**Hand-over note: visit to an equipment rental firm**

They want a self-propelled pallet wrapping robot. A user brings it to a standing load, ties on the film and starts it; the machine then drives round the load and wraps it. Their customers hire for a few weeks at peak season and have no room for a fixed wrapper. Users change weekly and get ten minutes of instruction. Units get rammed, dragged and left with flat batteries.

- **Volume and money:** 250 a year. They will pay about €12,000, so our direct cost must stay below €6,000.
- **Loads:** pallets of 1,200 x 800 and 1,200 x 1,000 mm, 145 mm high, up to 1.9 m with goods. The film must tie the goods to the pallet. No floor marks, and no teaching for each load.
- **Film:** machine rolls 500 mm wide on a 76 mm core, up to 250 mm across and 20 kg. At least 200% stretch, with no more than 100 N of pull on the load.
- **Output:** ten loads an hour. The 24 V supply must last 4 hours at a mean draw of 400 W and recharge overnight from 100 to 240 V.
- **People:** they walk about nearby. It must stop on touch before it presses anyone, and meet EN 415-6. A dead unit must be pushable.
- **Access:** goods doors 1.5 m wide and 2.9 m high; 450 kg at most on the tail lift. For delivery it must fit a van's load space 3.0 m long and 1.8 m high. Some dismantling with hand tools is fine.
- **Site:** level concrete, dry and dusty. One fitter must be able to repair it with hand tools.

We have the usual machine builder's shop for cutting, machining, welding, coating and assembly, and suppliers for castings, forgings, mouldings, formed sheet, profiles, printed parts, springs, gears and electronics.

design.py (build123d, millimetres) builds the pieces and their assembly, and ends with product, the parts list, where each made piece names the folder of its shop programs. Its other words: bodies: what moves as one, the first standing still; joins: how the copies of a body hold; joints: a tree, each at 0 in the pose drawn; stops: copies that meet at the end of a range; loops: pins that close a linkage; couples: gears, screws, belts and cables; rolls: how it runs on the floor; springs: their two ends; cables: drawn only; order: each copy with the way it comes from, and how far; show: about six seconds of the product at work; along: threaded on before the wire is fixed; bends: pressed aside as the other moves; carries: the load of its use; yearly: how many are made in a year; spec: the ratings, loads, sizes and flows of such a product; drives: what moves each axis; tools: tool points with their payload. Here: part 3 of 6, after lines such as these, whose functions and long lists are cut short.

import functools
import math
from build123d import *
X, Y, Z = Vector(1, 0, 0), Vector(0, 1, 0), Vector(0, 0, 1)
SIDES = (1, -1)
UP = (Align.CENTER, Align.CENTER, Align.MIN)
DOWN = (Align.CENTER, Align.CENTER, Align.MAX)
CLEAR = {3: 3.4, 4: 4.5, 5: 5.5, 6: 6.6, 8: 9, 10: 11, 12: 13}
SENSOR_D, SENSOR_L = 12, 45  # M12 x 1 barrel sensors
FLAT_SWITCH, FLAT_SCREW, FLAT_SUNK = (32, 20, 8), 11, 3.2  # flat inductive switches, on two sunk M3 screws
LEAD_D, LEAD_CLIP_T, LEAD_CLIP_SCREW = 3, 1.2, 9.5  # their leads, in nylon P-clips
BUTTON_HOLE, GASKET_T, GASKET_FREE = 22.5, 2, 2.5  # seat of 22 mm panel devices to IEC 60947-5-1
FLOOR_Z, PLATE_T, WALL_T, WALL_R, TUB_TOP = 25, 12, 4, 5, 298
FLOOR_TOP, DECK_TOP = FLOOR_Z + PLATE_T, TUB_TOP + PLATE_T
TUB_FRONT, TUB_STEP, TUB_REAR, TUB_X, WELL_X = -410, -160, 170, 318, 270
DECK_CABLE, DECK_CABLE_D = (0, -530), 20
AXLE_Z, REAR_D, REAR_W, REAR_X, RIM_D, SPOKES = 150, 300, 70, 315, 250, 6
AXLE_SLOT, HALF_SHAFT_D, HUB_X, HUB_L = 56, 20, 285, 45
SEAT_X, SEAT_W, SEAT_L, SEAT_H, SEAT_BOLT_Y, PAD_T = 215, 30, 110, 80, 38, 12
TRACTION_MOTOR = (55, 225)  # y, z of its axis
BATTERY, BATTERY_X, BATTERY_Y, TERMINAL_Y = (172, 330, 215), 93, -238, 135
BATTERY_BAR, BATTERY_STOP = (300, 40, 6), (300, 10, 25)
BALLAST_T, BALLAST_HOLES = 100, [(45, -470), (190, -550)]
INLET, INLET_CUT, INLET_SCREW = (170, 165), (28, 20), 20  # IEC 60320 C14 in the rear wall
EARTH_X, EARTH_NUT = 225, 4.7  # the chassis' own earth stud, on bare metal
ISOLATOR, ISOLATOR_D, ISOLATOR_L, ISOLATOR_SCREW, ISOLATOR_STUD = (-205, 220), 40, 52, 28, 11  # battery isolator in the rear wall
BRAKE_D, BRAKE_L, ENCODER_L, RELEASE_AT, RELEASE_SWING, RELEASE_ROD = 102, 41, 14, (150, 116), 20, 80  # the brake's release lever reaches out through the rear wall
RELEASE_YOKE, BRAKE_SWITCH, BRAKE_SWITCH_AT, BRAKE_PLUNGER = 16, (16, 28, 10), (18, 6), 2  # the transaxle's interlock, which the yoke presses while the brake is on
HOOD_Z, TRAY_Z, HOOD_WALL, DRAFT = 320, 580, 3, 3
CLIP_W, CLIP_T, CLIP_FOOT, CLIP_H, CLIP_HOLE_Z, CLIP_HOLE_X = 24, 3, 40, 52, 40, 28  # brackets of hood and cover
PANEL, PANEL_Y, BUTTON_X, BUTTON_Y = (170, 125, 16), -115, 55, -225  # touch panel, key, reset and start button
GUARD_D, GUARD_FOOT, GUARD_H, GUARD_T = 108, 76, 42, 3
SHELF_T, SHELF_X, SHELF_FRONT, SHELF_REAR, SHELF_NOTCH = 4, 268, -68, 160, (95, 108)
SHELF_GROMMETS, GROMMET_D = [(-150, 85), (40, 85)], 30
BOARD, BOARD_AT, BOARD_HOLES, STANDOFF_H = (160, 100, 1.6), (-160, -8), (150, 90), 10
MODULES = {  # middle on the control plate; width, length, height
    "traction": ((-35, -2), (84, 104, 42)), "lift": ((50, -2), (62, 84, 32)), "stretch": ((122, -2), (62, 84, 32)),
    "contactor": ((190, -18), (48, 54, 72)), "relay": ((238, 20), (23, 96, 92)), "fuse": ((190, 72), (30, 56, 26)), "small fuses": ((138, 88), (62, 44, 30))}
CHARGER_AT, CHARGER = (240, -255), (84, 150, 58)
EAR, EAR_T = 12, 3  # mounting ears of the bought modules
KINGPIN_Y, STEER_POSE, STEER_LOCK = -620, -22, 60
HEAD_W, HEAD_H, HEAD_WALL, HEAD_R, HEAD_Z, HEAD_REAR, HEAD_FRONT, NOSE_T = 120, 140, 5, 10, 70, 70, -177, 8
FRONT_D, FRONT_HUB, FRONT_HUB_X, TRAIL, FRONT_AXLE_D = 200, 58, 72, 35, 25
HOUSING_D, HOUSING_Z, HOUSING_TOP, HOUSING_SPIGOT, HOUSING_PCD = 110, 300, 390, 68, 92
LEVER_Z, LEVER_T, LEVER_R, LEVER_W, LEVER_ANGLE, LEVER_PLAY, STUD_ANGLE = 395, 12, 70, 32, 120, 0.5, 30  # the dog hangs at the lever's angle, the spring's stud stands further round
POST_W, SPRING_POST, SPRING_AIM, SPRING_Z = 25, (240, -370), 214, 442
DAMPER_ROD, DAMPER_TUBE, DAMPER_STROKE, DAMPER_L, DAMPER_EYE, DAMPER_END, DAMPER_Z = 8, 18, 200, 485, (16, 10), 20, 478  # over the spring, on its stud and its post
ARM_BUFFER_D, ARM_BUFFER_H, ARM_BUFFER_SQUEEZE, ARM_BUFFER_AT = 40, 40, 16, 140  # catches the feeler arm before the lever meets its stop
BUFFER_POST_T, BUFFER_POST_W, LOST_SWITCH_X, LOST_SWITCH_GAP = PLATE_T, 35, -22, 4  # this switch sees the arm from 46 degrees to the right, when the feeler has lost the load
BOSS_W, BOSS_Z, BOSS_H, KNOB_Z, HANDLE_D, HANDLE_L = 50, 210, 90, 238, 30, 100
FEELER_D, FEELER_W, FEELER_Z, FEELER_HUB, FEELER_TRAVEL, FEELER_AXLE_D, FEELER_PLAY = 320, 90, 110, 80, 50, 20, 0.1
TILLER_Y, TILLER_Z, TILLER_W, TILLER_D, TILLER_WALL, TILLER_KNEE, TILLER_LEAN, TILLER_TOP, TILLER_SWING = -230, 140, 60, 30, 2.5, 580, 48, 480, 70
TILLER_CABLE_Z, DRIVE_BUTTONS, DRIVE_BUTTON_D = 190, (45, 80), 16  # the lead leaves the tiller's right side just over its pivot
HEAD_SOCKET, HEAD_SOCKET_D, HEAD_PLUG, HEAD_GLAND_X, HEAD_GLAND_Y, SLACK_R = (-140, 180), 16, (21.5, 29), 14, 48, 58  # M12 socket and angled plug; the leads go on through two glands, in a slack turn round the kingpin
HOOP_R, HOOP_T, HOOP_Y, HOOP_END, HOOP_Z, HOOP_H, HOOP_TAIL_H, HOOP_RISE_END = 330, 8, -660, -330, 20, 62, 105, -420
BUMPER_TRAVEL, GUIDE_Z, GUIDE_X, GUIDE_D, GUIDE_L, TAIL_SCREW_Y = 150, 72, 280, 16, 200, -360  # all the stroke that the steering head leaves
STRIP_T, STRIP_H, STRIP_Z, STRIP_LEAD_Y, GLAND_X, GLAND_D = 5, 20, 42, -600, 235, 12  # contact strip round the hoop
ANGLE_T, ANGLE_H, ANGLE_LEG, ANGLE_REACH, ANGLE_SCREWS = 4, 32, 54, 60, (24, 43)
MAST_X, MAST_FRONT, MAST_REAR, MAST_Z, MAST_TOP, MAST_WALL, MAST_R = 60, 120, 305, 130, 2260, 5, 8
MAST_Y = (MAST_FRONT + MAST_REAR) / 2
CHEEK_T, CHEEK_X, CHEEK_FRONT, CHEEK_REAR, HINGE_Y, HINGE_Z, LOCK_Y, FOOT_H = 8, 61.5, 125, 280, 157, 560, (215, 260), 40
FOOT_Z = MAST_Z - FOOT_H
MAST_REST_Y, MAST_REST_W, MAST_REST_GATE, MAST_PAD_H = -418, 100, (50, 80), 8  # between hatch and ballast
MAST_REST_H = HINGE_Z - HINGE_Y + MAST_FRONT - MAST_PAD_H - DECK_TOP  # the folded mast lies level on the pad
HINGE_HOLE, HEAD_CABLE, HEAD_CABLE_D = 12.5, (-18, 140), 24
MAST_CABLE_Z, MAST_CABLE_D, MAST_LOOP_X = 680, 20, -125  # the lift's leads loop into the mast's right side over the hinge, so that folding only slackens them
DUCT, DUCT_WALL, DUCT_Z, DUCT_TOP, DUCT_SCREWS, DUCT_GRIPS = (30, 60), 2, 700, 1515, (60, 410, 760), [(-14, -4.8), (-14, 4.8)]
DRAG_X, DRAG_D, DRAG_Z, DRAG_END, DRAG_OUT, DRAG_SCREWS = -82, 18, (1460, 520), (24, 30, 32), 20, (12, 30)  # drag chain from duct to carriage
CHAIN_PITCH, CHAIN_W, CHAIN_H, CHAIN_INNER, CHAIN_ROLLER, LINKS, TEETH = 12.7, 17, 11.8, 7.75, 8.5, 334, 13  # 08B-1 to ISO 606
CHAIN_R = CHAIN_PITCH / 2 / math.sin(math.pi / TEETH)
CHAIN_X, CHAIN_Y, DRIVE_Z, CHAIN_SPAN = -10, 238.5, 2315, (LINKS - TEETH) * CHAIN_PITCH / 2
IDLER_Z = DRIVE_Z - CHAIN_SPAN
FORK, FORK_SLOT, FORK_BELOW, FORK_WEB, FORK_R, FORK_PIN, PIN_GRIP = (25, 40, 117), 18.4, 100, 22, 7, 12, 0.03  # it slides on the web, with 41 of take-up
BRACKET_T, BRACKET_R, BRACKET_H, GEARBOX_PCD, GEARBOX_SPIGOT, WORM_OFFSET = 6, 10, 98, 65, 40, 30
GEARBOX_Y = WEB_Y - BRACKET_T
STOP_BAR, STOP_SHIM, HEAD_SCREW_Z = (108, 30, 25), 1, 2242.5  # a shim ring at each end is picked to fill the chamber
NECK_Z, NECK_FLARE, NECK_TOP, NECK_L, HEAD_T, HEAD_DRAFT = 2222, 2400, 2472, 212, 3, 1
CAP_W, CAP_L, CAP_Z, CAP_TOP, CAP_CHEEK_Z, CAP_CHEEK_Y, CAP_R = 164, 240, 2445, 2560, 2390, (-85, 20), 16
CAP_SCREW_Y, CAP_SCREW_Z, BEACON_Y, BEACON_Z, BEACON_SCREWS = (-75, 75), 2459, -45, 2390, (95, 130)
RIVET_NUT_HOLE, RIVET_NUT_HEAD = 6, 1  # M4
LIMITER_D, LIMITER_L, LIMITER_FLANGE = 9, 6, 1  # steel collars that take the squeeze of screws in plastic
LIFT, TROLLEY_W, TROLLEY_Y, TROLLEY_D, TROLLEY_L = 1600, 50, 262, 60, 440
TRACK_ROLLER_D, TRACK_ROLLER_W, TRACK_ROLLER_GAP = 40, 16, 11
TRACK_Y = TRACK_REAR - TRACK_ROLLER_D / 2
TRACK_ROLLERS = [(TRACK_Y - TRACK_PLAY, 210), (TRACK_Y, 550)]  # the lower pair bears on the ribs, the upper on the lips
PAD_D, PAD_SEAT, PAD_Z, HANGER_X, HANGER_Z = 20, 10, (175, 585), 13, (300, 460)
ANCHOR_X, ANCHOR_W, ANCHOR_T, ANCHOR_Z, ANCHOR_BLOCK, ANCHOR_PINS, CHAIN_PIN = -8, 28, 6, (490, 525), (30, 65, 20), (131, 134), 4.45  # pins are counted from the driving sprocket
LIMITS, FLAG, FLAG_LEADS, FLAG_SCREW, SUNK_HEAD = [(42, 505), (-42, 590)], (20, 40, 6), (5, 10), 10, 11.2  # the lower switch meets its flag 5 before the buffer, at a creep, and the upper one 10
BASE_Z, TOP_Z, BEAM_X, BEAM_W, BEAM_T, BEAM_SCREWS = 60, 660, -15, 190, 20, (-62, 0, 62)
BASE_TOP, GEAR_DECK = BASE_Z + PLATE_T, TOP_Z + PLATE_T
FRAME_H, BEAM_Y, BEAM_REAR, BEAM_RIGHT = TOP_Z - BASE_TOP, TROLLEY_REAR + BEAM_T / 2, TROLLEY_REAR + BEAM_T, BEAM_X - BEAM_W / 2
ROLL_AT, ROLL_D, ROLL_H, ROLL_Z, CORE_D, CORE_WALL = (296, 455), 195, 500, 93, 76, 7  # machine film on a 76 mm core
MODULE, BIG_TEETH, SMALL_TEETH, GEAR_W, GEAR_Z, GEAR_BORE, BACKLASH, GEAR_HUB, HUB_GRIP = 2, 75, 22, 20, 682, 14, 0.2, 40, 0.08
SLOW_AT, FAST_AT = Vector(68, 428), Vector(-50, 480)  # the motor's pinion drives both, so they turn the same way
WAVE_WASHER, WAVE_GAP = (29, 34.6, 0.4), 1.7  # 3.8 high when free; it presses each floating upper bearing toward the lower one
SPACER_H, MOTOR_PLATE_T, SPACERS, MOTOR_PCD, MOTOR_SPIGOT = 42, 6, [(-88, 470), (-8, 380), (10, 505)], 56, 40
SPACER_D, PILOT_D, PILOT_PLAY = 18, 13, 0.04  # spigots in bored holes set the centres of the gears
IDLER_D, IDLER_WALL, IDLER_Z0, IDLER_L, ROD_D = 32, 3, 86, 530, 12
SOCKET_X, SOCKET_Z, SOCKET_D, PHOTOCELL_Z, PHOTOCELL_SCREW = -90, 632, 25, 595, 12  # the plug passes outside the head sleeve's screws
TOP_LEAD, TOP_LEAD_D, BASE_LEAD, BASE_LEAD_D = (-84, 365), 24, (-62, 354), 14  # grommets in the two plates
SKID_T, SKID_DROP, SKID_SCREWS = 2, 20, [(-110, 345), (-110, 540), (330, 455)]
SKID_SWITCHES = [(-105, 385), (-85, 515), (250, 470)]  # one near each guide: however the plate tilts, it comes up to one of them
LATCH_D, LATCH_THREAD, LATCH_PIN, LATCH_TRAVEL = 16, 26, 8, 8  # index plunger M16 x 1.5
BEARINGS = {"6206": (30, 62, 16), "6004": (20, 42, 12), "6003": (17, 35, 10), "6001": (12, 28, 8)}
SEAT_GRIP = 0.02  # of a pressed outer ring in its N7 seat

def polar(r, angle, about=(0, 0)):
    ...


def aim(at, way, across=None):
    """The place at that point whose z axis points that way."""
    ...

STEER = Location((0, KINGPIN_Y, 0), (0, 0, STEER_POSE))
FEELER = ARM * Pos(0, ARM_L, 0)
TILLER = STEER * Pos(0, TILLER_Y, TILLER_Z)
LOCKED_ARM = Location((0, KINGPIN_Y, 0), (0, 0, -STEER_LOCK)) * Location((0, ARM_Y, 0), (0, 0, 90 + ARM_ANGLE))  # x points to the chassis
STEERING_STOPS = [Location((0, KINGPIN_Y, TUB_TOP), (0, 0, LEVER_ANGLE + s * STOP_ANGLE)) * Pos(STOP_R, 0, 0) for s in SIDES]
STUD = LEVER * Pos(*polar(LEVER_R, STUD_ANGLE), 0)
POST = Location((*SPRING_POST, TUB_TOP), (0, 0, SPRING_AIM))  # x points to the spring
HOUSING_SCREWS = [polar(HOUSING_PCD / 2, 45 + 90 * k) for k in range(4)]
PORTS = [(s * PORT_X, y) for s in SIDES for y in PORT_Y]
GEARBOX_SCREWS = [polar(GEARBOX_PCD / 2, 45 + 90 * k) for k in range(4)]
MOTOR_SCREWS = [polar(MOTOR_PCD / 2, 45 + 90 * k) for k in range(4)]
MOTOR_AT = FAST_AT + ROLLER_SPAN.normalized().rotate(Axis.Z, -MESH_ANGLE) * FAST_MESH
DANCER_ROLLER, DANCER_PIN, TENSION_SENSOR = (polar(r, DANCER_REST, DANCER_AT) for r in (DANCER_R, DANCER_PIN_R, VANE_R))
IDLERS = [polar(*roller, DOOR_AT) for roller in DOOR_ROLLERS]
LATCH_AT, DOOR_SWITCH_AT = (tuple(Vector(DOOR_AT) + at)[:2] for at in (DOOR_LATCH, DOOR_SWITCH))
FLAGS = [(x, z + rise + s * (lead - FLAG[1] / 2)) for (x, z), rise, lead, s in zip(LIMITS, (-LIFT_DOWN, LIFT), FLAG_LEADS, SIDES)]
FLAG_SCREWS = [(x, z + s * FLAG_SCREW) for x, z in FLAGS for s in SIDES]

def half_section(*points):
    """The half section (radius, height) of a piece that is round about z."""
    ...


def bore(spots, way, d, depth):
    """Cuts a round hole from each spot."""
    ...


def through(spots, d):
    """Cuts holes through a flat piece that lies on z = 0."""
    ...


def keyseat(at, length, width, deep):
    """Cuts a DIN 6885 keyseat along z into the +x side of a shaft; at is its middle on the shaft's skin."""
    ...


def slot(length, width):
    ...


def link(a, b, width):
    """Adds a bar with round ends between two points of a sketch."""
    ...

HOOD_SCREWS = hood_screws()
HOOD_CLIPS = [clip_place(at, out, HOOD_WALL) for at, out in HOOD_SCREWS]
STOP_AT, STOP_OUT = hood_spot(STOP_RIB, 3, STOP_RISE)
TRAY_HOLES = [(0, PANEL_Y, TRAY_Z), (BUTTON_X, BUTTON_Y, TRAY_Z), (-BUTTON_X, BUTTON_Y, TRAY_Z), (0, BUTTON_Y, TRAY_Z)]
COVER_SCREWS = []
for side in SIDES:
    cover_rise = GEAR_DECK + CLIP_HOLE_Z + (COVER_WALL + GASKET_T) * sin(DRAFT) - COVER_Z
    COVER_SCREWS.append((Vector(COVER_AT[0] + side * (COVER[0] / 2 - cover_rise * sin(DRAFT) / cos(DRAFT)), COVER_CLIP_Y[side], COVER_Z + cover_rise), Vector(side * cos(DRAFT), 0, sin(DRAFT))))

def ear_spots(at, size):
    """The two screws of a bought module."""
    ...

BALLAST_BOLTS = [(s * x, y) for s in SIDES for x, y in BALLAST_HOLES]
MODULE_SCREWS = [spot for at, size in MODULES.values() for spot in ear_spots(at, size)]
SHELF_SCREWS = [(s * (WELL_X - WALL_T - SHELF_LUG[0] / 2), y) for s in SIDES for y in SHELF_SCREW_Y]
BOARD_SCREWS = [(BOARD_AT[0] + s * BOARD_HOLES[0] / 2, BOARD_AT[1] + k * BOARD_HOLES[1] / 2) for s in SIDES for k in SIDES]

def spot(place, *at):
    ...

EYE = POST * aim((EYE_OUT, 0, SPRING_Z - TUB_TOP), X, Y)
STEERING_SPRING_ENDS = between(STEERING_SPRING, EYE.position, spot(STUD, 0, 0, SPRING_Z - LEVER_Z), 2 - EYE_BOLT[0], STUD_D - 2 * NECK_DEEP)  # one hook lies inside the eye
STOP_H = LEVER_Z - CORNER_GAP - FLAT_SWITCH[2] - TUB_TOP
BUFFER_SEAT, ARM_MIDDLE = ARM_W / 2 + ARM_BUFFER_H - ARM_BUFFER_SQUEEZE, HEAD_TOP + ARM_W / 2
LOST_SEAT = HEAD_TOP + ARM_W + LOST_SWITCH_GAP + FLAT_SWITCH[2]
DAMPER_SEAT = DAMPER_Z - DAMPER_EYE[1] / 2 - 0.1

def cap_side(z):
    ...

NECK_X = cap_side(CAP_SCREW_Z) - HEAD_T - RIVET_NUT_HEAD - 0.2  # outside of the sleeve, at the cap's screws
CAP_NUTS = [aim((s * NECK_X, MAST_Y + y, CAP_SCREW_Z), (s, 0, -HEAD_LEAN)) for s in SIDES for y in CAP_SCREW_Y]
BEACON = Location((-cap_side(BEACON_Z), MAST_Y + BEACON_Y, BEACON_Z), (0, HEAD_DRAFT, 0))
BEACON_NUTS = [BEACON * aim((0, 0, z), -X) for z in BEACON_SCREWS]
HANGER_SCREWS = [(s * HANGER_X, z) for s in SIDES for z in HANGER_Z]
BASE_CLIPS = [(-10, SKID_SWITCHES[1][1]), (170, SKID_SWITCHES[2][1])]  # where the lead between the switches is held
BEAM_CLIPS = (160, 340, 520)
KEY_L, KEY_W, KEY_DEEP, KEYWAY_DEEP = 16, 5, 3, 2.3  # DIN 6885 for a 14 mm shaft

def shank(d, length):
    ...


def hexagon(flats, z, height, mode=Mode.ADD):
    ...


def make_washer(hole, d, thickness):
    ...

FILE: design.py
def make_key(width, length):
    with BuildPart() as key:
        extrude(slot(length, width), width)
    return key.part


def race(name):
    d, outside, _ = BEARINGS[name]
    return d + 0.32 * (outside - d)


def make_inner_ring(name):
    return make_washer(BEARINGS[name][0], race(name), BEARINGS[name][2])


def make_outer_ring(name):
    return make_washer(race(name) + 0.2, *BEARINGS[name][1:])


def make_flanged_bush(d, length, wall=1):
    """The flange, as thick as the wall, lies on z = 0 and the barrel below it."""
    r, flange = d / 2, d / 2 + 2 + 2 * wall
    with BuildPart() as bush:
        revolve(half_section((r + 0.04, wall), (flange, wall), (flange, 0), (r + wall, 0), (r + wall, wall - length), (r + 0.04, wall - length)), Axis.Z)
    return bush.part


def make_grommet(hole, panel):
    r = hole / 2
    with BuildPart() as grommet:
        revolve(half_section((r - 2, 2), (r + 2.5, 2), (r + 2.5, 0), (r, 0), (r, -panel), (r + 2.5, -panel), (r + 2.5, -panel - 2), (r - 2, -panel - 2)), Axis.Z)
    return grommet.part


def make_gland():
    with BuildPart() as gland:
        revolve(half_section((2, -8), (GLAND_D / 2, -8), (GLAND_D / 2, 5.5), (8.35, 5.5), (8.35, 16), (7.95, 17.1), (6, 22), (2, 22)), Axis.Z)
        hexagon(15, 0, 3.5)
        Cylinder(2, 8, mode=Mode.SUBTRACT)
    return gland.part


def make_buffer(d, height):
    with BuildPart() as buffer:
        Cylinder(d / 2, height, align=UP)
        fillet(buffer.edges().group_by(Axis.Z)[-1], 3)
        shank(8, 12)
    return buffer.part


def make_lead_clip():
    """The lead runs along y; the screw stands on +x."""
    r = LEAD_D / 2 + LEAD_CLIP_T
    with BuildPart() as clip:
        with BuildSketch(Plane.XZ):
            with Locations((0, r)):
                Circle(r)
            Rectangle(LEAD_CLIP_SCREW + 5, 2 * LEAD_CLIP_T, align=(Align.MIN, Align.MIN))
            with Locations((0, r)):
                Circle(LEAD_D / 2, mode=Mode.SUBTRACT)
        extrude(amount=5, both=True)
        through([(LEAD_CLIP_SCREW, 0)], 4.4)
    return clip.part


def make_drag_chain_end():
    """Its back lies on z = 0, its foot along +y, and the chain leaves toward -y."""
    width, length, height = DRAG_END
    with BuildPart() as end:
        Box(width, length, height, align=(Align.CENTER, Align.MAX, Align.MIN))
        Box(width, DRAG_SCREWS[1] + 8, 4, align=(Align.CENTER, Align.MIN, Align.MIN))
        with Locations((0, 0, DRAG_OUT)):
            Box(DRAG_D + 2, 2 * length, DRAG_D + 0.4, mode=Mode.SUBTRACT)
        through([(0, y) for y in DRAG_SCREWS], CLEAR[4])
    return end.part


def make_ball_knob():
    with BuildPart() as knob:
        with Locations((0, 0, 13)):
            Sphere(16)
        Cylinder(16, 5, align=DOWN, mode=Mode.SUBTRACT)
        bore([(0, 0, 0)], Z, 8, 14.5)
    return knob.part


def make_feeler_handle():
    with BuildPart() as handle:
        revolve(half_section((0, 0), (9, 0), (9, 0.55 * HANDLE_L), (HANDLE_D / 2, 0.8 * HANDLE_L), (HANDLE_D / 2, HANDLE_L), (0, HANDLE_L)), Axis.Z)
        fillet([e for e in handle.edges().filter_by(GeomType.CIRCLE) if e.center().Z > 1], 5)
        shank(8, 15)
    return handle.part


def make_standoff():
    with BuildPart() as standoff:
        hexagon(5.5, 0, STANDOFF_H)
        shank(3, 5)
        bore([(0, 0, STANDOFF_H)], -Z, 3, 7)
    return standoff.part


def make_star_knob():
    with BuildPart() as knob:
        with BuildSketch(Plane.XY.offset(13)):
            Circle(20)
            with PolarLocations(22, 7):
                Circle(6, mode=Mode.SUBTRACT)
        extrude(amount=13)
        Cylinder(7, 13, align=UP)
        shank(8, 20)
    return knob.part


def make_tube_plug(wall):
    with BuildPart() as plug:
        with BuildSketch():
            RectangleRounded(TILLER_W, TILLER_D, wall + 1)
        extrude(amount=5)
        fillet(plug.edges().group_by(Axis.Z)[-1], 2.5)
        with BuildSketch():
            RectangleRounded(TILLER_W - 2 * wall, TILLER_D - 2 * wall, 2)
            Rectangle(TILLER_W - 2 * wall - 4, TILLER_D - 2 * wall - 4, mode=Mode.SUBTRACT)
        extrude(amount=-14)
    return plug.part


def make_duct_cap():
    with BuildPart() as cap:
        add(make_tube_plug(DUCT_WALL))
        with Locations((DUCT_GRIPS[0][0], 0)):
            Cylinder(12.5, 16, align=UP)
        through(DUCT_GRIPS, 9.2)
    return cap.part


# ---------------------------------------------------------------- wheels and chain

def tyre(d, rim, width, edge):
    with BuildPart() as part:
        Cylinder(d / 2, width)
        fillet(part.edges().filter_by(GeomType.CIRCLE), edge)
        Cylinder(rim / 2, width, mode=Mode.SUBTRACT)
    return part.part


def make_rear_tyre():
    return tyre(REAR_D, RIM_D, REAR_W, 14)


def make_rear_rim():
    hub = HUB_X - REAR_X
    with BuildPart() as rim:
        Cylinder(RIM_D / 2, REAR_W)
        Cylinder(RIM_D / 2 - 10, REAR_W, mode=Mode.SUBTRACT)
        with BuildSketch(Plane.XY.offset(REAR_W / 2 - 2)):
            with PolarLocations(RIM_D / 4 + 8, SPOKES):
                Trapezoid(22, RIM_D / 2 - 30, 87.5, rotation=-90)
            Circle(32)
        extrude(amount=-22)
        with Locations((0, 0, hub)):
            Cylinder(25, HUB_L, align=UP)
        bore([(0, 0, hub + HUB_L)], Z, 34, REAR_W)
        bore([(0, 0, hub)], Z, HALF_SHAFT_D + 0.04, HUB_L)
        Box(HALF_SHAFT_D / 2 + 2.8, 6, REAR_W, align=(Align.MIN, Align.CENTER, Align.CENTER), mode=Mode.SUBTRACT)
    return rim.part


def make_front_tyre():
    return tyre(FRONT_D, 150, 50, 8)


def ribbed_centre(rim, width, boss, hub, hole):
    with BuildPart() as centre:
        Cylinder(rim / 2, width)
        Cylinder(rim / 2 - 6, width, mode=Mode.SUBTRACT)
        Cylinder(rim / 2 - 1, 5)
        with PolarLocations((rim + boss) / 4 - 2, SPOKES):
            Box((rim - boss) / 2, 6, 0.8 * width)
        Cylinder(boss / 2, hub)
        Cylinder(hole / 2, hub, mode=Mode.SUBTRACT)
    return centre.part

def make_front_centre():
    return ribbed_centre(150, 50, 44, FRONT_HUB, 20.05)


def make_feeler_tyre():
    return tyre(FEELER_D, 190, FEELER_W, 12)


def make_feeler_centre():
    _, seat, width = BEARINGS["6004"]
    with BuildPart() as centre:
        add(ribbed_centre(190, FEELER_HUB, 62, FEELER_HUB, seat - 6))
        for s in SIDES:
            bore([(0, 0, s * FEELER_HUB / 2)], -Z * s, seat - SEAT_GRIP, width)
    return centre.part


def toothed_disc():
    """The teeth for 08B-1, with a gap on +x."""
    with BuildSketch(Plane.XY.offset(-3.6)) as disc:
        Circle(CHAIN_R + 2.5)
        with PolarLocations(CHAIN_R, TEETH):
            Circle(CHAIN_ROLLER / 2 + 0.05, mode=Mode.SUBTRACT)
            Polygon((-2, 3.7), (-2, -3.7), (4, -6.4), (4, 6.4), align=None, mode=Mode.SUBTRACT)
    return disc.sketch


def make_drive_sprocket():
    with BuildPart() as sprocket:
        extrude(toothed_disc(), 7.2)
        Cylinder(18.5, 24.4, align=UP)
        Cylinder(10, 60, mode=Mode.SUBTRACT)
        Box(12.8, 6, 60, align=(Align.MIN, Align.CENTER, Align.CENTER), mode=Mode.SUBTRACT)
        bore([(0, 0, 14)], Y, 6, 30)
    return sprocket.part


def make_idler_sprocket():
    with BuildPart() as sprocket:
        extrude(toothed_disc(), 7.2)
        Cylinder(18, 12)
        Cylinder(9.1, 12, mode=Mode.SUBTRACT)
    return sprocket.part


def make_idler_bush():
    with BuildPart() as inner:
        Cylinder(9, 18)
        Cylinder(FORK_PIN / 2, 18, mode=Mode.SUBTRACT)
    return inner.part


def make_chain():
    """Round the driving sprocket at the origin and the idler on +x; its ends are pinned to the anchor, and the link plates run on as two bands"""
    run, wrap = CHAIN_SPAN / CHAIN_PITCH, TEETH / 2
    pins = []
    for k in range(LINKS):
        if k < run:
            pins.append((k * CHAIN_PITCH, CHAIN_R))
        elif k < run + wrap:
            pins.append(polar(CHAIN_R, 90 - (k - run) * 360 / TEETH, (CHAIN_SPAN, 0)))
        elif k < 2 * run + wrap:
            pins.append((CHAIN_SPAN - (k - run - wrap) * CHAIN_PITCH, -CHAIN_R))
        else:
            pins.append(polar(CHAIN_R, 270 - (k - 2 * run - wrap) * 360 / TEETH))
    with BuildPart() as chain:
        with BuildSketch(Plane.XY.offset(CHAIN_INNER / 2), Plane.XY.offset(-CHAIN_W / 2)):
            with Locations((CHAIN_SPAN / 2, 0)):
                SlotCenterToCenter(CHAIN_SPAN, 2 * CHAIN_R + CHAIN_H)
                SlotCenterToCenter(CHAIN_SPAN, 2 * CHAIN_R - CHAIN_H, mode=Mode.SUBTRACT)
        extrude(amount=(CHAIN_W - CHAIN_INNER) / 2)
        with Locations(*pins[:ANCHOR_PINS[0]], *pins[ANCHOR_PINS[1] + 1:]):
            Cylinder(CHAIN_ROLLER / 2, CHAIN_INNER)
        with Locations(*(pins[k] for k in ANCHOR_PINS)):
            Cylinder(CHAIN_PIN / 2, CHAIN_INNER)
    return chain.part


def make_track_stud():
    with BuildPart() as stud:
        Cylinder(10, TRACK_ROLLER_GAP, align=UP)
        Cylinder(8, TRACK_ROLLER_GAP + TRACK_ROLLER_W, align=UP)
        shank(10, 20)
        hexagon(6, TRACK_ROLLER_GAP + TRACK_ROLLER_W - 5, 5, Mode.SUBTRACT)
    return stud.part


def make_track_roller():
    return tyre(TRACK_ROLLER_D, 16.1, TRACK_ROLLER_W - 0.2, 2)


# ---------------------------------------------------------------- drives

GEAR_CASE = (-110, -30)


def make_transaxle_case():
    """About the rear axle: differential case, axle tubes and two feet."""
    y, z = TRACTION_MOTOR[0], TRACTION_MOTOR[1] - AXLE_Z
    foot = FLOOR_TOP + SEAT_H - AXLE_Z
    with BuildPart() as case:
        with BuildSketch(Plane.YZ.offset(GEAR_CASE[0])):
            Circle(66)
            with Locations(Location((y / 2, z / 2), math.degrees(math.atan2(z, y)))):
                SlotCenterToCenter(math.hypot(y, z), 104)
        extrude(amount=GEAR_CASE[1] - GEAR_CASE[0])
        Cylinder(22, 2 * HUB_X - 16, rotation=(0, 90, 0))
        with Locations(*((s * SEAT_X, 0, foot) for s in SIDES)):
            Box(SEAT_W, SEAT_L, PAD_T, align=UP)
            Box(SEAT_W, 44, -foot, align=UP)
        for s in SIDES:
            bore([(s * SEAT_X, k * SEAT_BOLT_Y, foot) for k in SIDES], Z, CLEAR[10], PAD_T)
            bore([(s * HUB_X, 0, 0)], -X * s, 25.1, 200)
    return case.part


def make_traction_motor():
    with BuildPart() as motor:
        revolve(half_section((0, 0), (50, 0), (50, 14), (47, 14), (47, 146), (50, 146), (50, 160), (0, 160)), Axis.Z)
    return motor.part


BRAKE_X = GEAR_CASE[1] + 160


def make_traction_brake():
    pivot = (RELEASE_AT[1] - TRACTION_MOTOR[0], RELEASE_AT[0] - BRAKE_X)
    with BuildPart() as brake:
        Cylinder(BRAKE_D / 2, BRAKE_L, align=UP)
        Cylinder(24, BRAKE_L + ENCODER_L, align=UP)  # encoder
        with Locations(*((s * 10.1, pivot[0] - 4, pivot[1]) for s in SIDES)):
            Box(6, 24, 16)  # the release lever's fork
        with Locations((0, *pivot)):
            Cylinder(3, 20, rotation=(0, 90, 0))
        with Locations((BRAKE_SWITCH[2] / 2, BRAKE_D / 2 - 6, pivot[1] + BRAKE_SWITCH_AT[0] - BRAKE_SWITCH[0] / 2)):
            Box(3, pivot[0] + BRAKE_SWITCH_AT[1] + BRAKE_SWITCH[1] / 2 - BRAKE_D / 2 + 6, BRAKE_SWITCH[0], align=Align.MIN)  # shelf for the interlock switch
    return brake.part


def make_brake_switch():
    """A V3 microswitch; its plunger points to -x, and is drawn pressed in."""
    with BuildPart() as switch:
        Box(*BRAKE_SWITCH)
        with Locations((-BRAKE_SWITCH[0] / 2, 8, 0)):
            Box(2 * BRAKE_PLUNGER, 3, 4)
    return switch.part


def make_release_yoke():
    """It turns about z and takes the lever's rod along y."""
    with BuildPart() as yoke:
        with BuildSketch():
            link((0, 0), (0, RELEASE_YOKE), RELEASE_YOKE)
            Circle(3.05, mode=Mode.SUBTRACT)
        extrude(amount=7, both=True)
        bore([(0, 10, 0)], Y, 8, 20)
    return yoke.part


def make_half_shaft():
    """z = 0 is the shoulder for the wheel's hub."""
    with BuildPart() as shaft:
        Cylinder(12.5, 200, align=DOWN)
        Cylinder(HALF_SHAFT_D / 2, HUB_L - 1, align=UP)
        chamfer(shaft.edges().group_by(Axis.Z)[-1], 0.8)
        keyseat((HALF_SHAFT_D / 2, 0, HUB_L / 2), 32, 6, 3.5)
        bore([(0, 0, HUB_L)], -Z, 8, 24)
    return shaft.part


def make_lift_gearbox():
    """Its mounting face is z = 0 and the shaft points to +z; the worm lies along y."""
    with BuildPart() as box:
        with BuildSketch():
            with Locations((-8, 2)):
                RectangleRounded(96, 84, 12)
        extrude(amount=-62)
        with Locations(aim((-WORM_OFFSET, 44, -34), Y)):
            Cylinder(30, 16, align=UP)
        Cylinder(GEARBOX_SPIGOT / 2, 3, align=UP)
        bore([(x, y, 0) for x, y in GEARBOX_SCREWS], -Z, 6, 14)
        bore([(0, 0, 3)], -Z, 20.1, 53)
    return box.part


def make_lift_motor():
    with BuildPart() as motor:
        revolve(half_section((0, 0), (36, 0), (36, 118), (33, 118), (33, 148), (20, 148), (20, 162), (0, 162)), Axis.Z)  # motor, brake, encoder
        with Locations((-32, -34, 25)):
            Box(32, 24, 40, align=UP)  # terminal box
    return motor.part


LIFT_KEY_Z = 20


def make_lift_shaft():
    with BuildPart() as shaft:
        with Locations((0, 0, -50)):
            Cylinder(10, 50 + CHAIN_Y - GEARBOX_Y + 3.6, align=UP)
        chamfer(shaft.edges().group_by(Axis.Z)[-1], 0.8)
        keyseat((10, 0, LIFT_KEY_Z), 20, 6, 3.5)
    return shaft.part


MOTOR_Z = GEAR_DECK + SPACER_H + MOTOR_PLATE_T


def make_stretch_motor():
    with BuildPart() as motor:
        revolve(half_section((8.55, -3), ((MOTOR_SPIGOT - PILOT_PLAY) / 2, -3), ((MOTOR_SPIGOT - PILOT_PLAY) / 2, 0), (36, 0), (36, 52), (34, 52), (34, 150), (20, 150), (20, 164), (0, 164), (0, 30), (8.55, 30)), Axis.Z)
        bore([(x, y, 0) for x, y in MOTOR_SCREWS], Z, 5, 12)
    return motor.part


def make_stretch_shaft():
    step = GEAR_Z + GEAR_W - MOTOR_Z
    with BuildPart() as shaft:
        revolve(half_section((0, 30), (8.5, 30), (8.5, step), (6.99, step), (6.99, step - GEAR_W + 1), (6.5, step - GEAR_W + 0.5), (0, step - GEAR_W + 0.5)), Axis.Z)
        keyseat((GEAR_BORE / 2, 0, step - GEAR_W / 2), KEY_L, KEY_W, KEY_DEEP)
        bore([(0, 0, step - GEAR_W)], Z, 5, 14)
    return shaft.part


# ---------------------------------------------------------------- electrics

def make_battery():
    with BuildPart() as battery:
        with BuildSketch():
            RectangleRounded(*BATTERY[:2], 8)
        extrude(amount=BATTERY[2])
        with Locations((0, TERMINAL_Y, BATTERY[2]), (0, -TERMINAL_Y, BATTERY[2])):
            Cylinder(10, 10, align=UP)  # M8 terminals
    return battery.part


def make_module(size, fins=0):
    """A bought case with a mounting ear at each end; each maker's own case and terminals differ"""
    w, length, h = size
    with BuildPart() as module:
        with BuildSketch():
            RectangleRounded(w, length, 3)
        extrude(amount=h)
        Box(min(w, 30), length + 2 * EAR, EAR_T, align=UP)
        through(ear_spots((0, 0), size), CLEAR[4])
        if fins:
            with Locations((0, -10, h)), GridLocations(w / (fins + 1), 0, fins, 1):
                Box(4, length, 12, mode=Mode.SUBTRACT)
    return module.part


def make_sensor():
    """Its face is z = 0."""
    with BuildPart() as sensor:
        Cylinder(SENSOR_D / 2, SENSOR_L - 6, align=DOWN)
        Cylinder(4.5, SENSOR_L, align=DOWN)
    return sensor.part


def make_flat_switch():
    """Its back is z = 0."""
    with BuildPart() as switch:
        with BuildSketch():
            RectangleRounded(*FLAT_SWITCH[:2], 2)
        extrude(amount=FLAT_SWITCH[2])
        with Locations(*((s * FLAT_SCREW, 0, FLAT_SWITCH[2]) for s in SIDES)):
            CounterBoreHole(CLEAR[3] / 2, 3, FLAT_SUNK)
    return switch.part


def make_isolator():
    with BuildPart() as switch:
        with BuildSketch():
            link((0, -ISOLATOR_SCREW), (0, ISOLATOR_SCREW), 16)
            Circle(ISOLATOR_D / 2 + 4)
        extrude(amount=4)
        Cylinder(14, 16, align=UP)
        with Locations((0, 0, 16)):
            Box(44, 8, 22, align=UP)  # key
        Cylinder(ISOLATOR_D / 2, ISOLATOR_L - 16, align=DOWN)
        with Locations(*((s * ISOLATOR_STUD, 0) for s in SIDES)):
            Cylinder(4, ISOLATOR_L, align=DOWN)  # M8 terminals
        through([(0, s * ISOLATOR_SCREW) for s in SIDES], CLEAR[5])
    return switch.part


def make_photocell():
    with BuildPart() as cell:
        Box(2 * PHOTOCELL_SCREW + 12, 18, 20, align=UP)
        Cylinder(6, 22, align=UP)  # lens
        through([(s * PHOTOCELL_SCREW, 0) for s in SIDES], CLEAR[4])
    return cell.part


def make_socket():
    with BuildPart() as socket:
        hexagon(30, 0, 5)
        Cylinder(SOCKET_D / 2, 18, align=UP)
        Cylinder(SOCKET_D / 2, BEAM_T, align=DOWN)
    return socket.part


PLUG_OUTLET = (44, 24)  # how far down its angled outlet reaches, and how far out it lies


def make_plug():
    with BuildPart() as plug:
        Cylinder(15, PLUG_OUTLET[1] + 14, align=UP)
        fillet(plug.edges().group_by(Axis.Z)[-1], 5)
        with Locations(aim((0, 0, PLUG_OUTLET[1]), X)):
            Cylinder(11, PLUG_OUTLET[0], align=UP)
        bore([(0, 0, 0)], Z, SOCKET_D, 12)
    return plug.part


def make_head_socket():
    with BuildPart() as socket:
        hexagon(20, 0, 4)
        shank(HEAD_SOCKET_D, 15)
        bore([(0, 0, 4)], -Z, 12, 9)
    return socket.part


def make_head_plug():
    """In the socket's frame; the lead leaves along x."""
    out, arm = HEAD_PLUG
    with BuildPart() as plug:
        revolve(half_section((0, -4.5), (5.6, -4.5), (6, -4.1), (6, 4), (10, 4), (10, 9.5), (9.5, 9.5), (9.5, out + 9.5), (0, out + 9.5)), Axis.Z)
        fillet(plug.edges().group_by(Axis.Z)[-1], 3)
        with Locations(aim((0, 0, out - 2), X)):
            Cylinder(8, arm, align=UP)
    return plug.part


def make_inlet():
    with BuildPart() as inlet:
        extrude(slot(2 * INLET_SCREW + 10, 23), 3)
        with BuildSketch():
            RectangleRounded(INLET_CUT[0] - 0.6, INLET_CUT[1] - 0.6, 2)
        extrude(amount=-20)
        with Locations((0, 0, 3)):
            Box(24, 16, 17, align=DOWN, mode=Mode.SUBTRACT)
        with Locations((-7, -2, -15), (7, -2, -15), (0, 2, -15)):
            Box(2, 4, 14, align=UP)
        through([(s * INLET_SCREW, 0) for s in SIDES], CLEAR[3])
    return inlet.part


def button_stem():
    """The M22 stem behind a panel device's collar."""
    Cylinder(11, 20, align=DOWN)


def make_stop_button():
    with BuildPart() as button:
        with Locations((0, 0, 20)):
            Cylinder(20, 19, align=UP)
        fillet(button.edges().group_by(Axis.Z)[-1], 9)
        Cylinder(9, 20, align=UP)
        Cylinder(14.75, 11, align=UP)
        button_stem()
    return button.part


def make_start_button():
    with BuildPart() as button:
        Cylinder(14.75, 10, align=UP)
        Cylinder(11, 12, align=UP)
        button_stem()
    return button.part


def make_key_switch():
    with BuildPart() as switch:
        Cylinder(14.75, 10, align=UP)
        Cylinder(9, 16, align=UP)
        with Locations((0, 0, 16)):
            Box(2, 9, 12, mode=Mode.SUBTRACT)
        button_stem()
    return switch.part


def make_touch_panel():
    with BuildPart() as panel:
        with BuildSketch():
            RectangleRounded(*PANEL[:2], 8)
        extrude(amount=PANEL[2])
        with Locations((0, 0, PANEL[2])):
            Box(PANEL[0] - 26, PANEL[1] - 26, 2, mode=Mode.SUBTRACT)  # screen
        button_stem()
    return panel.part


def make_panel_nut():
    with BuildPart() as nut:
        hexagon(27, 0, 6)
        bore([(0, 0, 0)], Z, 22, 6)
    return nut.part


def make_contact_block():
    """Clips over the end of a stem, which enters it from z = 0."""
    with BuildPart() as block:
        Box(30, 38, 32, align=DOWN)
        bore([(0, 0, 0)], -Z, 22, 4)
    return block.part


def make_drive_button():
    with BuildPart() as button:
        Cylinder(9.5, 2, align=UP)
        Cylinder(6, 4, align=UP)
        Cylinder(DRIVE_BUTTON_D / 2, 16, align=DOWN)
    return button.part


def make_beacon_base():
    """Its back lies on x = 0 and it reaches out along -x."""
    with BuildPart() as base:
        with Locations((-4, 0, 0)):
            Box(8, 40, BEACON_SCREWS[1] + 10, align=UP)
        with Locations((-28, 0, 0)):
            Box(56, 40, 22, align=UP)
        with Locations((-56, 0, 0)):
            Cylinder(34, 26, align=UP)
        bore([(-56, 0, 26)], -Z, 60, 8)
        bore([(0, 0, z) for z in BEACON_SCREWS], -X, 4.6, 8)
    return base.part


def make_beacon_lens():
    with BuildPart() as lens:
        with Locations((-56, 0, 26)):
            Cylinder(33, 56, align=UP)
            Cylinder(30, 7, align=DOWN)
        fillet(lens.edges().group_by(Axis.Z)[-1], 12)
    return lens.part


def make_film():
    return make_washer(CORE_D + 2 * CORE_WALL, ROLL_D, ROLL_H)


def make_film_core():
    return make_washer(CORE_D, CORE_D + 2 * CORE_WALL, ROLL_H)


# ---------------------------------------------------------------- where each copy stands

def on(spots, z, way=Z):
    """Places over these points of the plan."""
    return [aim((*tuple(at)[:2], z), way) for at in spots]


def raised(places, height):
    return [place * Pos(0, 0, height) for place in places]


def flipped(places, depth):
    return [place * Location((0, 0, -depth), (180, 0, 0)) for place in places]


def keyed(places, shaft, deep, z):
    """The places of keys in the +x side of these shafts."""
    return [place * aim((shaft / 2 - deep, 0, z), X, Z) for place in places]


def level(z):
    return [Pos(0, 0, z)]


def meshed(at, teeth):
    """The place of a gear whose teeth fall into the gaps of the motor's pinion."""
    toward = math.degrees(math.atan2(at.Y - MOTOR_AT.Y, at.X - MOTOR_AT.X))
    return Location((at.X, at.Y, 0), (0, 0, toward + 180 - (180 - SMALL_TEETH * toward) / teeth))


def switch_screws(places):
    return [place * Pos(s * FLAT_SCREW, 0, FLAT_SWITCH[2] - FLAT_SUNK) for place in places for s in SIDES]


WASHER_T = {8: 1.6, 10: 2, 12: 2.5, 20: 3}  # ISO 7089
END_WASHER_T = {5: 1.2, 6: 3, 8: 5, 10: 2.5}
SENSOR_GAP, SKID_TRAVEL, CHEEK_OUT = 2, SKID_DROP - SKID_T - 10, CHEEK_X + CHEEK_T  # the safety plate rises to the head of the M10 spindle screw
HALF_SHAFTS = [aim((s * HUB_X, 0, AXLE_Z), X * s, Z) for s in SIDES]
HOOD_SEATS = [aim(at, out) for at, out in HOOD_SCREWS]
COVER_SEATS = [aim(at, out) for at, out in COVER_SCREWS]
STOP_SEAT, TRAY_SEATS = [aim(STOP_AT, STOP_OUT)], [Pos(*at) for at in TRAY_HOLES]
LOCK_SEATS = [aim((s * CHEEK_OUT, y, FOOT_Z + FOOT_H / 2), X * s) for s in SIDES for y in LOCK_Y]
HINGE_SEATS = [aim((s * CHEEK_OUT, HINGE_Y, HINGE_Z), X * s) for s in SIDES]
HOOP_SEATS = [aim((s * HOOP_R, TUB_FRONT - GUIDE_L + ANGLE_T - y, GUIDE_Z), X * s) for s in SIDES for y in ANGLE_SCREWS]
RELEASE = Pos(*RELEASE_AT, TRACTION_MOTOR[1])
BUFFER_POST = LOCKED_ARM * aim((0, ARM_BUFFER_AT + BUFFER_POST_T / 2, 0), -Y, X)
LOST_SWITCH = [LOCKED_ARM * aim((LOST_SWITCH_X, ARM_BUFFER_AT, LOST_SEAT), -Z, X)]
CORNER_SWITCH = raised(STEERING_STOPS[1:], STOP_H)
DAMPER_PINS = [Vector(*SPRING_POST, DAMPER_Z), spot(STUD, 0, 0, DAMPER_Z - LEVER_Z)]
DAMPER = [aim(at, Z, DAMPER_PINS[1] - DAMPER_PINS[0]) for at in DAMPER_PINS]
HEAD_SOCKET_SEAT = [STEER * aim((-HEAD_W / 2, *HEAD_SOCKET), -X, -Z)]
SPACER_SEATS = [*on(SPACERS, TOP_Z, -Z), *on(SPACERS, MOTOR_Z)]
DUCT_NUTS = [aim((DRAG_X, HINGE_Y + DUCT[1] / 2, DRAG_Z[0] + z), Y) for z in DRAG_SCREWS]
EARTH_SEAT = [aim((EARTH_X, TUB_REAR, INLET[1]), Y, X)]
SLEEVE_SEATS = [*(aim((s * MAST_X, y, HEAD_SCREW_Z), X * s) for y in (TRACK_Y, HINGE_Y) for s in SIDES), aim((0, MAST_FRONT, HEAD_SCREW_Z), -Y)]
GEARBOX = aim((CHAIN_X, GEARBOX_Y, DRIVE_Z), Y, -X)
LIFT_SHAFT = aim((CHAIN_X, GEARBOX_Y, DRIVE_Z), Y, X)
FRONT_AXLE = [STEER * aim((0, TRAIL, FRONT_D / 2), X * s) for s in SIDES]
TILLER_AXIS = [TILLER * aim((0, 0, 0), X * s) for s in SIDES]
TRACK_SEATS = [aim((s * TROLLEY_W / 2, y, z), X * s) for y, z in TRACK_ROLLERS for s in SIDES]
HANGER_SEATS = [aim((x, BEAM_REAR, z), Y) for x, z in HANGER_SCREWS]
PAD_SEATS = [aim((s * TROLLEY_W / 2, TRACK_Y, z), X * s) for z in PAD_Z for s in SIDES]
SKID_SEATS = [aim((*at, BASE_Z), -Z, X) for at in SKID_SWITCHES]
LEAD_CLIPS = [*(aim((*at, BASE_Z), -Z, -Y) for at in BASE_CLIPS), *(aim((BASE_LEAD[0], BEAM_REAR, z), Y, X) for z in BEAM_CLIPS)]
LATCH_SEAT = on([LATCH_AT], TOP_Z - 0.5 - LATCH_THREAD, -Z)
ROLLERS = [meshed(SLOW_AT, BIG_TEETH), meshed(FAST_AT, SMALL_TEETH)]
STRETCH_MOTOR = on([MOTOR_AT], 0)
GUIDE_ROLLERS = [*IDLERS, DANCER_ROLLER]
KINGPIN_BEARINGS = [Pos(0, KINGPIN_Y, z) for z in (HOUSING_Z, HOUSING_TOP - BEARINGS["6206"][2])]
FEELER_BEARINGS = [FEELER * Pos(0, 0, z) for z in (FEELER_Z - FEELER_HUB / 2, FEELER_Z + FEELER_HUB / 2 - BEARINGS["6004"][2])]
ROLLER_BEARINGS = [*raised(ROLLERS, BASE_TOP - BEARINGS["6003"][2]), *raised(ROLLERS, TOP_Z - WAVE_GAP)]
GUIDE_BEARINGS = [*on(GUIDE_ROLLERS, IDLER_Z0), *on(GUIDE_ROLLERS, IDLER_Z0 + IDLER_L - BEARINGS["6001"][2])]


def stretched(ends, pins):
    way = ends[1] - ends[0]
    return [aim(ends[0], way, pins.cross(way))]


def clip_screws(places):
    return [place * Pos(-CLIP_HOLE_X, 0, CLIP_T) for place in places]


ON_CHASSIS = {
    "Floor plate": level(FLOOR_Z),
    "Front wall": level(FLOOR_TOP),
    "Left wall": level(FLOOR_TOP),
    "Right wall": level(FLOOR_TOP),
    "Deck": level(TUB_TOP),
    "Mast cheek": [aim((x, 0, 0), X, Y) for x in (CHEEK_X, -CHEEK_OUT)],
    "Axle seat": [Pos(s * SEAT_X, 0, FLOOR_TOP) for s in SIDES],
    "Battery stop": [Pos(0, BATTERY_Y + (BATTERY[1] + BATTERY_STOP[1]) / 2 + 1, FLOOR_TOP),
                     *(aim((s * (BATTERY_X + (BATTERY[0] + BATTERY_STOP[1]) / 2 + 1), BATTERY_Y, FLOOR_TOP), Z, Y) for s in SIDES)],
    "Steering stop": STEERING_STOPS,
    "Spring post": [POST],
    "Mast rest": [aim((0, MAST_REST_Y, DECK_TOP), -Y, X)],
    "Mast pad": [Pos(0, MAST_REST_Y - PLATE_T / 2, DECK_TOP + MAST_REST_H)],
    "Spring eye bolt": [EYE],
    "Eye bolt nut": [POST * aim((s * POST_W / 2, 0, SPRING_Z - TUB_TOP), X * s) for s in SIDES],
    "Damper post screw": on([SPRING_POST], DAMPER_SEAT),
    "Buffer post": [BUFFER_POST],
    "Steering buffer": [LOCKED_ARM * aim((BUFFER_SEAT, ARM_BUFFER_AT, ARM_MIDDLE), -X)],
    "Corner switch": CORNER_SWITCH,
    "Corner switch screw": switch_screws(CORNER_SWITCH),
    "Lost load switch": LOST_SWITCH,
    "Lost load switch screw": switch_screws(LOST_SWITCH),
    "Plate lug": on(SHELF_SCREWS, DECK_TOP - SHELF_T),
    "Ballast": [Pos(0, 0, DECK_TOP), aim((0, 0, DECK_TOP + BALLAST_T), -Z, -X)],
    "Ballast screw": on(BALLAST_BOLTS, DECK_TOP + BALLAST_T),
    "Transaxle case": level(AXLE_Z),
    "Traction motor": [aim((GEAR_CASE[1], *TRACTION_MOTOR), X)],
    "Traction brake and encoder": [aim((BRAKE_X, *TRACTION_MOTOR), X, -Z)],
    "Brake release switch": [RELEASE * Pos(*BRAKE_SWITCH_AT, 0)],
    "Transaxle screw": on([(s * SEAT_X, k * SEAT_BOLT_Y) for s in SIDES for k in SIDES], FLOOR_TOP + SEAT_H + PAD_T),
    "Battery": [Location((s * BATTERY_X, BATTERY_Y, FLOOR_TOP)) for s in SIDES],
    "Battery tie rod": on([(0, BATTERY_Y)], FLOOR_Z + 250),
    "Battery bar": on([(0, BATTERY_Y)], FLOOR_TOP + BATTERY[2]),
    "Battery nut": on([(0, BATTERY_Y)], FLOOR_TOP + BATTERY[2] + BATTERY_BAR[2]),
    "Mains inlet": [aim((INLET[0], TUB_REAR, INLET[1]), Y, X)],
    "Inlet screw": [aim((INLET[0] + s * INLET_SCREW, TUB_REAR + 3, INLET[1]), Y) for s in SIDES],
    "Battery isolator": [aim((ISOLATOR[0], TUB_REAR, ISOLATOR[1]), Y, X)],
    "Isolator screw": [aim((ISOLATOR[0], TUB_REAR + 4, ISOLATOR[1] + s * ISOLATOR_SCREW), Y) for s in SIDES],
    "Earth screw": EARTH_SEAT,
    "Earth nut": [*flipped(EARTH_SEAT, WALL_T), *flipped(EARTH_SEAT, WALL_T + EARTH_NUT + 1)],
    "Earth terminal": flipped(EARTH_SEAT, WALL_T + EARTH_NUT),
    "Charger": on([CHARGER_AT], DECK_TOP),
    "Charger screw": on(ear_spots(CHARGER_AT, CHARGER), DECK_TOP + EAR_T),
    "Deck grommet": on([DECK_CABLE], DECK_TOP),
    "Control plate": level(DECK_TOP),
    "Control plate washer": on(SHELF_SCREWS, DECK_TOP),
    "Control plate screw": on(SHELF_SCREWS, DECK_TOP + END_WASHER_T[6]),
    "Control plate nut": flipped(clip_screws(HOOD_CLIPS[2:]), CLIP_T + SHELF_T),
    "Control plate grommet": on(SHELF_GROMMETS, DECK_TOP),
    "Traction driver": on([MODULES["traction"][0]], DECK_TOP),
    "Motor driver": on([MODULES["lift"][0], MODULES["stretch"][0]], DECK_TOP),
    "Contactor": on([MODULES["contactor"][0]], DECK_TOP),
    "Safety relay": on([MODULES["relay"][0]], DECK_TOP),
    "Main fuse": on([MODULES["fuse"][0]], DECK_TOP),
    "Branch fuses": on([MODULES["small fuses"][0]], DECK_TOP),
    "Module screw, nylon patch": on(MODULE_SCREWS, DECK_TOP + EAR_T),
    "Board standoff": on(BOARD_SCREWS, DECK_TOP),
    "Control board": on([BOARD_AT], DECK_TOP + STANDOFF_H),
    "Board screw": on(BOARD_SCREWS, DECK_TOP + STANDOFF_H + BOARD[2]),
    "Hood": level(0),
    "Hood bracket": HOOD_CLIPS,
    "Hood bracket nut": flipped(HOOD_SEATS, HOOD_WALL + GASKET_T + CLIP_T),
    "Hood bracket screw": clip_screws(HOOD_CLIPS),
    "Hood inner washer": flipped(HOOD_SEATS, HOOD_WALL),
    "Hood outer washer": HOOD_SEATS,
    "Hood screw, nylon patch": raised(HOOD_SEATS, GASKET_T),
    "Panel gasket": raised([*STOP_SEAT, *TRAY_SEATS], GASKET_T - GASKET_FREE),
    "Panel inner gasket": flipped([*STOP_SEAT, *TRAY_SEATS], HOOD_WALL + GASKET_T - GASKET_FREE),
    "Stop guard": raised(STOP_SEAT, GASKET_T),
    "Emergency stop button": raised(STOP_SEAT, GASKET_T + GUARD_T),
    "Touch panel": raised(TRAY_SEATS[:1], GASKET_T),
    "Start button": raised(TRAY_SEATS[1:2], GASKET_T),
    "Key switch": raised(TRAY_SEATS[2:3], GASKET_T),
    "Reset button": raised(TRAY_SEATS[3:], GASKET_T),

    "Panel nut": flipped([*STOP_SEAT, *TRAY_SEATS], HOOD_WALL + GASKET_T),
    "Stop contact block": raised(STOP_SEAT, GASKET_T + GUARD_T - 16.5),
    "Start contact block": raised(TRAY_SEATS[1:2], GASKET_T - 16.5),
    "Key contact block": raised(TRAY_SEATS[2:3], GASKET_T - 16.5),
    "Reset contact block": raised(TRAY_SEATS[3:], GASKET_T - 16.5),
    "Bumper guide": [aim((s * GUIDE_X, TUB_FRONT, GUIDE_Z), -Y) for s in SIDES],
    "Bumper spring": [aim((s * GUIDE_X, TUB_FRONT, GUIDE_Z), -Y) for s in SIDES],
    "Bumper tail screw": [aim((s * TUB_X, TAIL_SCREW_Y, GUIDE_Z), X * s) for s in SIDES],
    "Bumper guide nut": [aim((s * GUIDE_X, TUB_FRONT + WALL_T, GUIDE_Z), Y) for s in SIDES],
    "Bumper tail nut": [aim((s * (TUB_X - WALL_T), TAIL_SCREW_Y, GUIDE_Z), -X * s) for s in SIDES],
    "Bumper gland": [aim((GLAND_X, TUB_FRONT, GUIDE_Z), -Y)],
    "Kingpin housing": [Pos(0, KINGPIN_Y, HOUSING_Z)],
    "Housing screw": on([(x, y + KINGPIN_Y) for x, y in HOUSING_SCREWS], TUB_TOP, -Z),
    "Kingpin bearing outer ring": KINGPIN_BEARINGS,
    "Steering spring": stretched(STEERING_SPRING_ENDS, Z),
    "Mast": level(MAST_Z),
    "Mast foot": level(FOOT_Z),
    "Foot screw": on(PORTS, FOOT_Z, -Z),
    "Mast shim": [aim((x, y, z), X, way) for x in (MAST_X, -CHEEK_X) for y, z, way in ((LOCK_Y[0], FOOT_Z + FOOT_H / 2, Y), (HINGE_Y, HINGE_Z, -Z))],
    "Lock washer": LOCK_SEATS,
    "Lock screw": raised(LOCK_SEATS, WASHER_T[10]),
    "Hinge washer": HINGE_SEATS,
    "Hinge bolt": raised(HINGE_SEATS[:1], WASHER_T[12]),
    "Hinge nut": raised(HINGE_SEATS[1:], WASHER_T[12]),
    "Mast grommet": [aim((-MAST_X, HINGE_Y, MAST_CABLE_Z), -X)],
    "Bracket grommet": on([HEAD_CABLE], MAST_TOP + BRACKET_T),
    "Cable duct": [Pos(-MAST_X - DUCT[0] / 2, HINGE_Y, DUCT_Z)],
    "Duct screw": [aim((-MAST_X - DUCT_WALL, HINGE_Y, DUCT_Z + z), -X) for z in DUCT_SCREWS],
    "Duct cap": [aim((-MAST_X - DUCT[0] / 2, HINGE_Y, DUCT_TOP), Z, Y)],
    "Duct rivet nut": DUCT_NUTS,
    "Drag chain fixed end": [aim((DRAG_X, HINGE_Y + DUCT[1] / 2 + RIVET_NUT_HEAD, DRAG_Z[0]), Y, -X)],
    "Fixed end screw": raised(DUCT_NUTS, RIVET_NUT_HEAD + 4),
    "Limit flag": [aim((x, MAST_REAR, z), Y, X) for x, z in FLAGS],
    "Flag screw, thread lock": [aim((x, MAST_REAR + FLAG[2], z), Y) for x, z in FLAG_SCREWS],
    "Foot buffer": [Pos(0, TRACK_Y, MAST_Z)],
    "Lift buffer": [aim((0, TRACK_Y, HEAD_SCREW_Z - STOP_BAR[2] / 2), -Z)],
    "Stop bar": [Pos(0, TRACK_Y, HEAD_SCREW_Z)],
    "Stop bar shim": [aim((s * STOP_BAR[0] / 2, TRACK_Y, HEAD_SCREW_Z), X * s) for s in SIDES],
    "Tension fork": [Pos(CHAIN_X, CHAIN_Y, IDLER_Z)],
    "Jack screw, nylon patch": on([(CHAIN_X, CHAIN_Y)], FOOT_Z, -Z),
    "Jack collar nut, thread lock": on([(CHAIN_X, CHAIN_Y)], MAST_Z + 0.2),  # turns with the screw, and keeps it in the foot
    "Idler pin": [aim((CHAIN_X, CHAIN_Y - FORK[1] / 2, IDLER_Z), Y)],
    "Idler sprocket bearing": [aim((CHAIN_X, CHAIN_Y, IDLER_Z), Y)],
    "Chain": [aim((CHAIN_X, CHAIN_Y, DRIVE_Z), -Y, -Z)],
    "Motor bracket": level(MAST_TOP),
    "Motor bracket screw, thread lock": on(PORTS, MAST_TOP + BRACKET_T),
    "Lift gearbox": [GEARBOX],
    "Lift motor": [Pos(CHAIN_X + WORM_OFFSET, GEARBOX_Y - 34, DRIVE_Z + 60)],
    "Gearbox screw": [GEARBOX * Pos(x, y, BRACKET_T) for x, y in GEARBOX_SCREWS],
    "Head sleeve": [Pos(0, MAST_Y, NECK_Z)],
    "Sleeve washer": raised(SLEEVE_SEATS, LIMITER_L - GASKET_T),
    "Sleeve collar": SLEEVE_SEATS,
    "Sleeve screw": raised(SLEEVE_SEATS, LIMITER_L + LIMITER_FLANGE),
    "Head cap": [Pos(0, MAST_Y, CAP_TOP)],
    "Sleeve rivet nut": CAP_NUTS,
    "Cap screw": raised(CAP_NUTS, cap_side(CAP_SCREW_Z) - NECK_X + 0.12),
    "Cap rivet nut": BEACON_NUTS,
    "Beacon base": [BEACON * Pos(-RIVET_NUT_HEAD, 0, 0)],
    "Beacon lens": [BEACON * Pos(-RIVET_NUT_HEAD, 0, 0)],
    "Beacon screw": raised(BEACON_NUTS, RIVET_NUT_HEAD + 8)}

ON_REAR_WHEELS = {
    "Half shaft": HALF_SHAFTS,
    "Wheel key": keyed(HALF_SHAFTS, HALF_SHAFT_D, 3.5, HUB_L / 2),
    "Rear rim": raised(HALF_SHAFTS, REAR_X - HUB_X),
    "Rear tyre": raised(HALF_SHAFTS, REAR_X - HUB_X),
    "Wheel washer": raised(HALF_SHAFTS, HUB_L),
    "Wheel screw, thread lock": raised(HALF_SHAFTS, HUB_L + END_WASHER_T[8])}

ON_BRAKE_RELEASE = {
    "Brake release yoke": [RELEASE],
    "Brake release rod, thread lock": [RELEASE * aim((0, 10 + RELEASE_ROD, 0), Y)],
    "Brake release knob": [RELEASE * aim((0, RELEASE_ROD - 4.5, 0), Y)]}

ON_BUMPER = {
    "Bumper hoop": [Pos(0, HOOP_Y, HOOP_Z)],
    "Bumper contact strip": [Pos(0, HOOP_Y, STRIP_Z)],
    "Bumper bracket": [aim((s * (HOOP_R - HOOP_T), TUB_FRONT - GUIDE_L + ANGLE_T, GUIDE_Z), Z * s, X * s) for s in SIDES],
    "Hoop nut": flipped(HOOP_SEATS, HOOP_T + ANGLE_T),
    "Hoop collar": raised(HOOP_SEATS, -HOOP_T),
    "Hoop screw": raised(HOOP_SEATS, LIMITER_FLANGE)}
